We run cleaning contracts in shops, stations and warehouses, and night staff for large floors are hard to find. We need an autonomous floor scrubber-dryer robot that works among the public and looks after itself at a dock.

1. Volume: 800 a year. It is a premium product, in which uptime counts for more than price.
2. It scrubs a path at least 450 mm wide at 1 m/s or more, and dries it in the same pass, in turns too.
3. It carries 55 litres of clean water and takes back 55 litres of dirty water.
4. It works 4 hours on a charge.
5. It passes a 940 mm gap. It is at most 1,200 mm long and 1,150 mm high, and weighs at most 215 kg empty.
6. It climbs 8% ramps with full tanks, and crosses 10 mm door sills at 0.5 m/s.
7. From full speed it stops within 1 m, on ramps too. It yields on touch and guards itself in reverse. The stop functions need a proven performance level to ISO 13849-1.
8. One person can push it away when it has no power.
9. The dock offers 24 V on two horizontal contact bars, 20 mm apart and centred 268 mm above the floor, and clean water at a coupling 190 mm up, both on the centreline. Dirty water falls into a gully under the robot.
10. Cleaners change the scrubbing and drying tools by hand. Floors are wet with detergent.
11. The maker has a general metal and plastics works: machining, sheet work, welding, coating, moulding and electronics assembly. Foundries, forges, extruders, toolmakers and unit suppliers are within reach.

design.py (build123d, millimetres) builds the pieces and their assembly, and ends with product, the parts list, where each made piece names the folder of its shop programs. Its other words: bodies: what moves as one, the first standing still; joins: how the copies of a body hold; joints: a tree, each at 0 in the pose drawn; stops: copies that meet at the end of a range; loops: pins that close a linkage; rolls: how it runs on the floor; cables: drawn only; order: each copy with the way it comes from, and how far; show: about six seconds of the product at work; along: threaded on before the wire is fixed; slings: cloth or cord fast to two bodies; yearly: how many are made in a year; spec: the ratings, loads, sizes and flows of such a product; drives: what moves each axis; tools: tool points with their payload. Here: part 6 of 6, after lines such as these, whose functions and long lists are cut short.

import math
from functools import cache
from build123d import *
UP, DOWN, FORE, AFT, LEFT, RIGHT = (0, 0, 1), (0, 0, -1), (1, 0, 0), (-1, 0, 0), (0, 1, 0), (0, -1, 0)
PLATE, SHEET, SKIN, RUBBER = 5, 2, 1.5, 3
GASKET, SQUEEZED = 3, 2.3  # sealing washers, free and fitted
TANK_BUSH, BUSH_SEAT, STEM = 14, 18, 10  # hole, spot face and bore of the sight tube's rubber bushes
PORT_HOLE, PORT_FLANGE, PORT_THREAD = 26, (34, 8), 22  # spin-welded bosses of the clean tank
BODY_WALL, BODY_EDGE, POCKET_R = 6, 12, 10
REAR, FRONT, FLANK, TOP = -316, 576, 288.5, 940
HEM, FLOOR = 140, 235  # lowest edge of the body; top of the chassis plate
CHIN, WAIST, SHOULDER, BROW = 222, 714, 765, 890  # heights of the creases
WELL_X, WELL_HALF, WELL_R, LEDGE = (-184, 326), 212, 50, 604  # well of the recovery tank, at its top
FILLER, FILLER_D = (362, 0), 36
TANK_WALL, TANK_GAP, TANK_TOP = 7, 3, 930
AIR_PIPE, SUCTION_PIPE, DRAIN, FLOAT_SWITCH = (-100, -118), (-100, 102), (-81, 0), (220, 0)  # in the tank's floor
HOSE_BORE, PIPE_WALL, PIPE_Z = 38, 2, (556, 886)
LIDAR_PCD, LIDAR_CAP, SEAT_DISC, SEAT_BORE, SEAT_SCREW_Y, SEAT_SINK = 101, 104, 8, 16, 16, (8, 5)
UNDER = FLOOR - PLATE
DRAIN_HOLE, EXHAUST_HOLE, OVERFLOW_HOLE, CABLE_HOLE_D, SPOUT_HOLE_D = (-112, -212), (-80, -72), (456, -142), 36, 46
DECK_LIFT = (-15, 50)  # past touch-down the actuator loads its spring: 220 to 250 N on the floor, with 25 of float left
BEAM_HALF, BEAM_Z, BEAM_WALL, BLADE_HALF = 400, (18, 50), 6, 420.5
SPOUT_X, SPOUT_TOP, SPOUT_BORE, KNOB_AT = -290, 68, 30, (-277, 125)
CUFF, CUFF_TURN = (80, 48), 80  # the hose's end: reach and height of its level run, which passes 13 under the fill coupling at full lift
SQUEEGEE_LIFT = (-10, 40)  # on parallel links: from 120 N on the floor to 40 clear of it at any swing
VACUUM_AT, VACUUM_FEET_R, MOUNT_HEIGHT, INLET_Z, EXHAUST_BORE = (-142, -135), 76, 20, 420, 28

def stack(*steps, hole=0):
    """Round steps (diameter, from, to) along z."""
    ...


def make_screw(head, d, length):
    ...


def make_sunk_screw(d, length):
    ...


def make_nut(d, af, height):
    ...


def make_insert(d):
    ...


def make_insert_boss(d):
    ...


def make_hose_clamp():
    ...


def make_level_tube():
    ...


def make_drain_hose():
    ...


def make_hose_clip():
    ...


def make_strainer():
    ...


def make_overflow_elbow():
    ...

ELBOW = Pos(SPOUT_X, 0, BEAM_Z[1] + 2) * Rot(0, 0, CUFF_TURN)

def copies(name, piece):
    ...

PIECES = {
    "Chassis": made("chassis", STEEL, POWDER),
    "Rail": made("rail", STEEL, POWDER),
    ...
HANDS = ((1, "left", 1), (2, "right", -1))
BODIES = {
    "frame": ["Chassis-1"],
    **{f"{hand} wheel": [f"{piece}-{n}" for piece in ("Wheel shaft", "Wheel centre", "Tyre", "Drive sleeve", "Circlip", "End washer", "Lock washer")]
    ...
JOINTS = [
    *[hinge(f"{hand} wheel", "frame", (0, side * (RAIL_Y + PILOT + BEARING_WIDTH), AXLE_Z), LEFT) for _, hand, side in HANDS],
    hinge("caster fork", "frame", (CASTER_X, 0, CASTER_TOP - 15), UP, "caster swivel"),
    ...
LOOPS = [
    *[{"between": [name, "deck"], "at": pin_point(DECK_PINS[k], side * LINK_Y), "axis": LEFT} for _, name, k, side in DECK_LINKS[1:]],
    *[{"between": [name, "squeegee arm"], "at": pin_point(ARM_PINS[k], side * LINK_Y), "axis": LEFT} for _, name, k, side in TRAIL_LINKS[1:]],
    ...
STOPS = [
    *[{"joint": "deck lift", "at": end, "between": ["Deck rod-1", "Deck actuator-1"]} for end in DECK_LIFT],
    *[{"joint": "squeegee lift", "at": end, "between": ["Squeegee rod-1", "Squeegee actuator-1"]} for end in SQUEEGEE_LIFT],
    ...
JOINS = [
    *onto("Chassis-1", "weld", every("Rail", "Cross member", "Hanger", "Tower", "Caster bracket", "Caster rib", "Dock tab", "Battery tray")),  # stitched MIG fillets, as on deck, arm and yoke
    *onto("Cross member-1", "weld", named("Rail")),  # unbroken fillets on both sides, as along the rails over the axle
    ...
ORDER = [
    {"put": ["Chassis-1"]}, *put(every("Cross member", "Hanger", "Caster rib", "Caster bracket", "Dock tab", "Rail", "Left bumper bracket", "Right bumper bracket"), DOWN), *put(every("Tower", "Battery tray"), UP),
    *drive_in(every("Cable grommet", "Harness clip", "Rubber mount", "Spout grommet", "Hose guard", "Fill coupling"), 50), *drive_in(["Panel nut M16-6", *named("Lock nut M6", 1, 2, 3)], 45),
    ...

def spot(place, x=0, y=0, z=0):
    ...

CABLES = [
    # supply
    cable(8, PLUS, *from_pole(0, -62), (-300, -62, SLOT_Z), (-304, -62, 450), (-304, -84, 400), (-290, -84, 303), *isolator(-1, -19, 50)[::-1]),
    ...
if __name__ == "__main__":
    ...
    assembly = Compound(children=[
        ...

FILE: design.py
        *copies("Tank boss", stack((PORT_HOLE, -BODY_WALL, 0), (PORT_FLANGE[0], 0, PORT_FLANGE[1]), hole=PORT_THREAD)),  # Tank boss
        *copies("Level sensor", stack((PORT_THREAD, -14, 0), (30, 0, 4), (24, 4, 22))),  # Level sensor
        *copies("Strainer", make_strainer()),  # Strainer
        *copies("Overflow elbow", make_overflow_elbow()),  # Overflow elbow
        *copies("Fill coupling", stack((8, -28, -14), (16, -14, 0), (22, 0, 8), (13, 8, 30), hole=6)),  # Fill coupling
        *copies("Tank barb", stack((PORT_THREAD, -14, 0), (30, 0, 4), (8, 4, 22), hole=6)),  # Tank barb
        *copies("Filler cap", stack((FILLER_D + 1, -14, 0), (FILLER_D + 10, 0, 3))),  # Filler cap
        *copies("Level tube", make_level_tube()),  # Level tube
        *copies("Drain hose", make_drain_hose()),  # Drain hose
        *copies("Hose clip", make_hose_clip()),  # Hose clip
        *copies("Sealing washer M16", stack((21, SQUEEZED - GASKET, SQUEEZED), hole=16)),  # Sealing washer M16
        *copies("Sealing washer M22", stack((30, SQUEEZED - GASKET, SQUEEZED), hole=22)),  # Sealing washer M22
        *copies("Tank bush", stack((TANK_BUSH + 0.4, -BODY_WALL, 0), (BUSH_SEAT - 0.5, 0, 1.5), hole=STEM - 0.4)),  # Tank bush
        *copies("Hose clamp", make_hose_clamp()),  # Hose clamp
        *copies("Mast grommet", stack((SEAT_BORE + 0.4, -PLATE, 0), (SEAT_BORE + 5, 0, 1.5), hole=SEAT_BORE - 4)),  # Mast grommet
        *copies("Panel nut M10", make_nut(10, 16, 6)),  # Panel nut M10
        *copies("Panel nut M16", make_nut(16, 20, 4)),  # Panel nut M16
        *copies("Panel nut M22", make_nut(22, 27, 5)),  # Panel nut M22
        *copies("Insert M5", make_insert(5)),  # Insert M5
        *copies("Insert M6", make_insert(6)),  # Insert M6
        *copies("Insert M8", make_insert(8)),  # Insert M8
        *copies("Insert boss M5", make_insert_boss(5)),  # Insert boss M5
        *copies("Insert boss M6", make_insert_boss(6)),  # Insert boss M6
        *copies("Insert boss M8", make_insert_boss(8)),  # Insert boss M8
        *copies("Button screw M5x8", make_screw("Button", 5, 8)),  # Button screw M5x8
        *copies("Button screw M5x10", make_screw("Button", 5, 10)),  # Button screw M5x10
        *copies("Button screw M5x12", make_screw("Button", 5, 12)),  # Button screw M5x12
        *copies("Button screw M6x40", make_screw("Button", 6, 40)),  # Button screw M6x40
        *copies("Button screw M8x16", make_screw("Button", 8, 16)),  # Button screw M8x16
        *copies("Cap screw M3x8", make_screw("Cap", 3, 8)),  # Cap screw M3x8
        *copies("Cap screw M4x6", make_screw("Cap", 4, 6)),  # Cap screw M4x6
        *copies("Cap screw M4x8", make_screw("Cap", 4, 8)),  # Cap screw M4x8
        *copies("Cap screw M4x12", make_screw("Cap", 4, 12)),  # Cap screw M4x12
        *copies("Cap screw M4x20", make_screw("Cap", 4, 20)),  # Cap screw M4x20
        *copies("Cap screw M5x8", make_screw("Cap", 5, 8)),  # Cap screw M5x8
        *copies("Cap screw M5x10", make_screw("Cap", 5, 10)),  # Cap screw M5x10
        *copies("Cap screw M6x12", make_screw("Cap", 6, 12)),  # Cap screw M6x12
        *copies("Cap screw M6x16", make_screw("Cap", 6, 16)),  # Cap screw M6x16
        *copies("Cap screw M8x16", make_screw("Cap", 8, 16)),  # Cap screw M8x16
        *copies("Cap screw M8x20", make_screw("Cap", 8, 20)),  # Cap screw M8x20
        *copies("Cap screw M8x25", make_screw("Cap", 8, 25)),  # Cap screw M8x25
        *copies("Cap screw M8x30", make_screw("Cap", 8, 30)),  # Cap screw M8x30
        *copies("Sunk screw M5x12", make_sunk_screw(5, 12)),  # Sunk screw M5x12
    ])

product = {
    "name": "Autonomous floor scrubber robot",
    "yearly": 800,
    "pieces": PIECES,
    "bodies": BODIES,
    "joins": JOINS,
    "joints": JOINTS,
    "loops": LOOPS,
    "stops": STOPS,
    "drives": [
        # 300 W at 3000 rpm is 0.95 N m; through 25:1 at 70% that is 16 N m
        *[{"joint": f"{hand} wheel", "by": [f"{hand.title()} drive-1", f"Drive sleeve-{n}"], "rated": 16, "peak": 35, "speed": 690, "brake": True} for n, hand, _ in HANDS],
        *[{"joint": f"{hand} brush", "by": [f"Brush motor-{n}", f"Brush shaft-{n}"], "rated": 5.8, "peak": 6.5, "speed": 1320} for n, hand, _ in HANDS],
        # the lifts have no brakes: their lead screws lock themselves
        *[{"joint": f"{what.lower()} lift", "by": [f"{what} actuator-1", f"{what} rod-1"], "rated": 750, "peak": 750, "speed": 10, "brake": True} for what in ("Deck", "Squeegee")],
    ],
    "rolls": {"along": FORE, "wheels": [["left wheel", "Tyre-1"], ["right wheel", "Tyre-2"], ["caster wheel", "Caster wheel-1"], ["left support", "Support wheel-1"], ["right support", "Support wheel-2"]]},  # the supports carry only past touch-down
    "tools": [{"on": "Recovery tank-1", "at": (sum(WELL_X) / 2, 0, (LEDGE + TANK_TOP) / 2), "payload_kg": 55},
              {"on": "Body-1", "at": ((REAR + FRONT) / 2, 0, (FLOOR + WAIST) / 2), "payload_kg": 55}],  # the water of each tank, at its middle
    "slings": [["Lid stay-1", "frame", "lid"]],
    "cables": CABLES,
    "order": ORDER,
    "show": [
        {"move": {"deck lift": DECK_LIFT[1], "squeegee lift": SQUEEGEE_LIFT[1], "lid": 70}, "seconds": 1.2},
        {"move": {"deck lift": 0, "squeegee lift": 0, "lid": 0}, "seconds": 1.2},
        {"move": {"roll": 350, "left brush": -1080, "right brush": 1080, "squeegee swing": 18}, "seconds": 1.4, "steady": True},
        {"move": {"roll": 700, "left brush": -2160, "right brush": 2160, "squeegee swing": -18}, "seconds": 1.4, "steady": True},
        {"move": {"roll": 950, "left brush": -2880, "right brush": 2880, "squeegee swing": 0}, "seconds": 1, "steady": True},
    ],
    "spec": {
        "size": [1031, 841, 1044], "grams": 196000, "volts": 24, "watts": 700, "run_hours": 4,
        "flows": [
            {"of": "air", "bar": 0.18, "in": (*AIR_PIPE, PIPE_Z[1] - 10), "out": (*EXHAUST_HOLE, UNDER - PLATE), "bore": EXHAUST_BORE},
            {"of": "water", "bar": 0.18, "in": (SPOUT_X, 0, BEAM_Z[1]), "out": tuple(spot(ELBOW, CUFF[0] - 4, 0, CUFF[1])), "bore": SPOUT_BORE},
        ],
    },
}
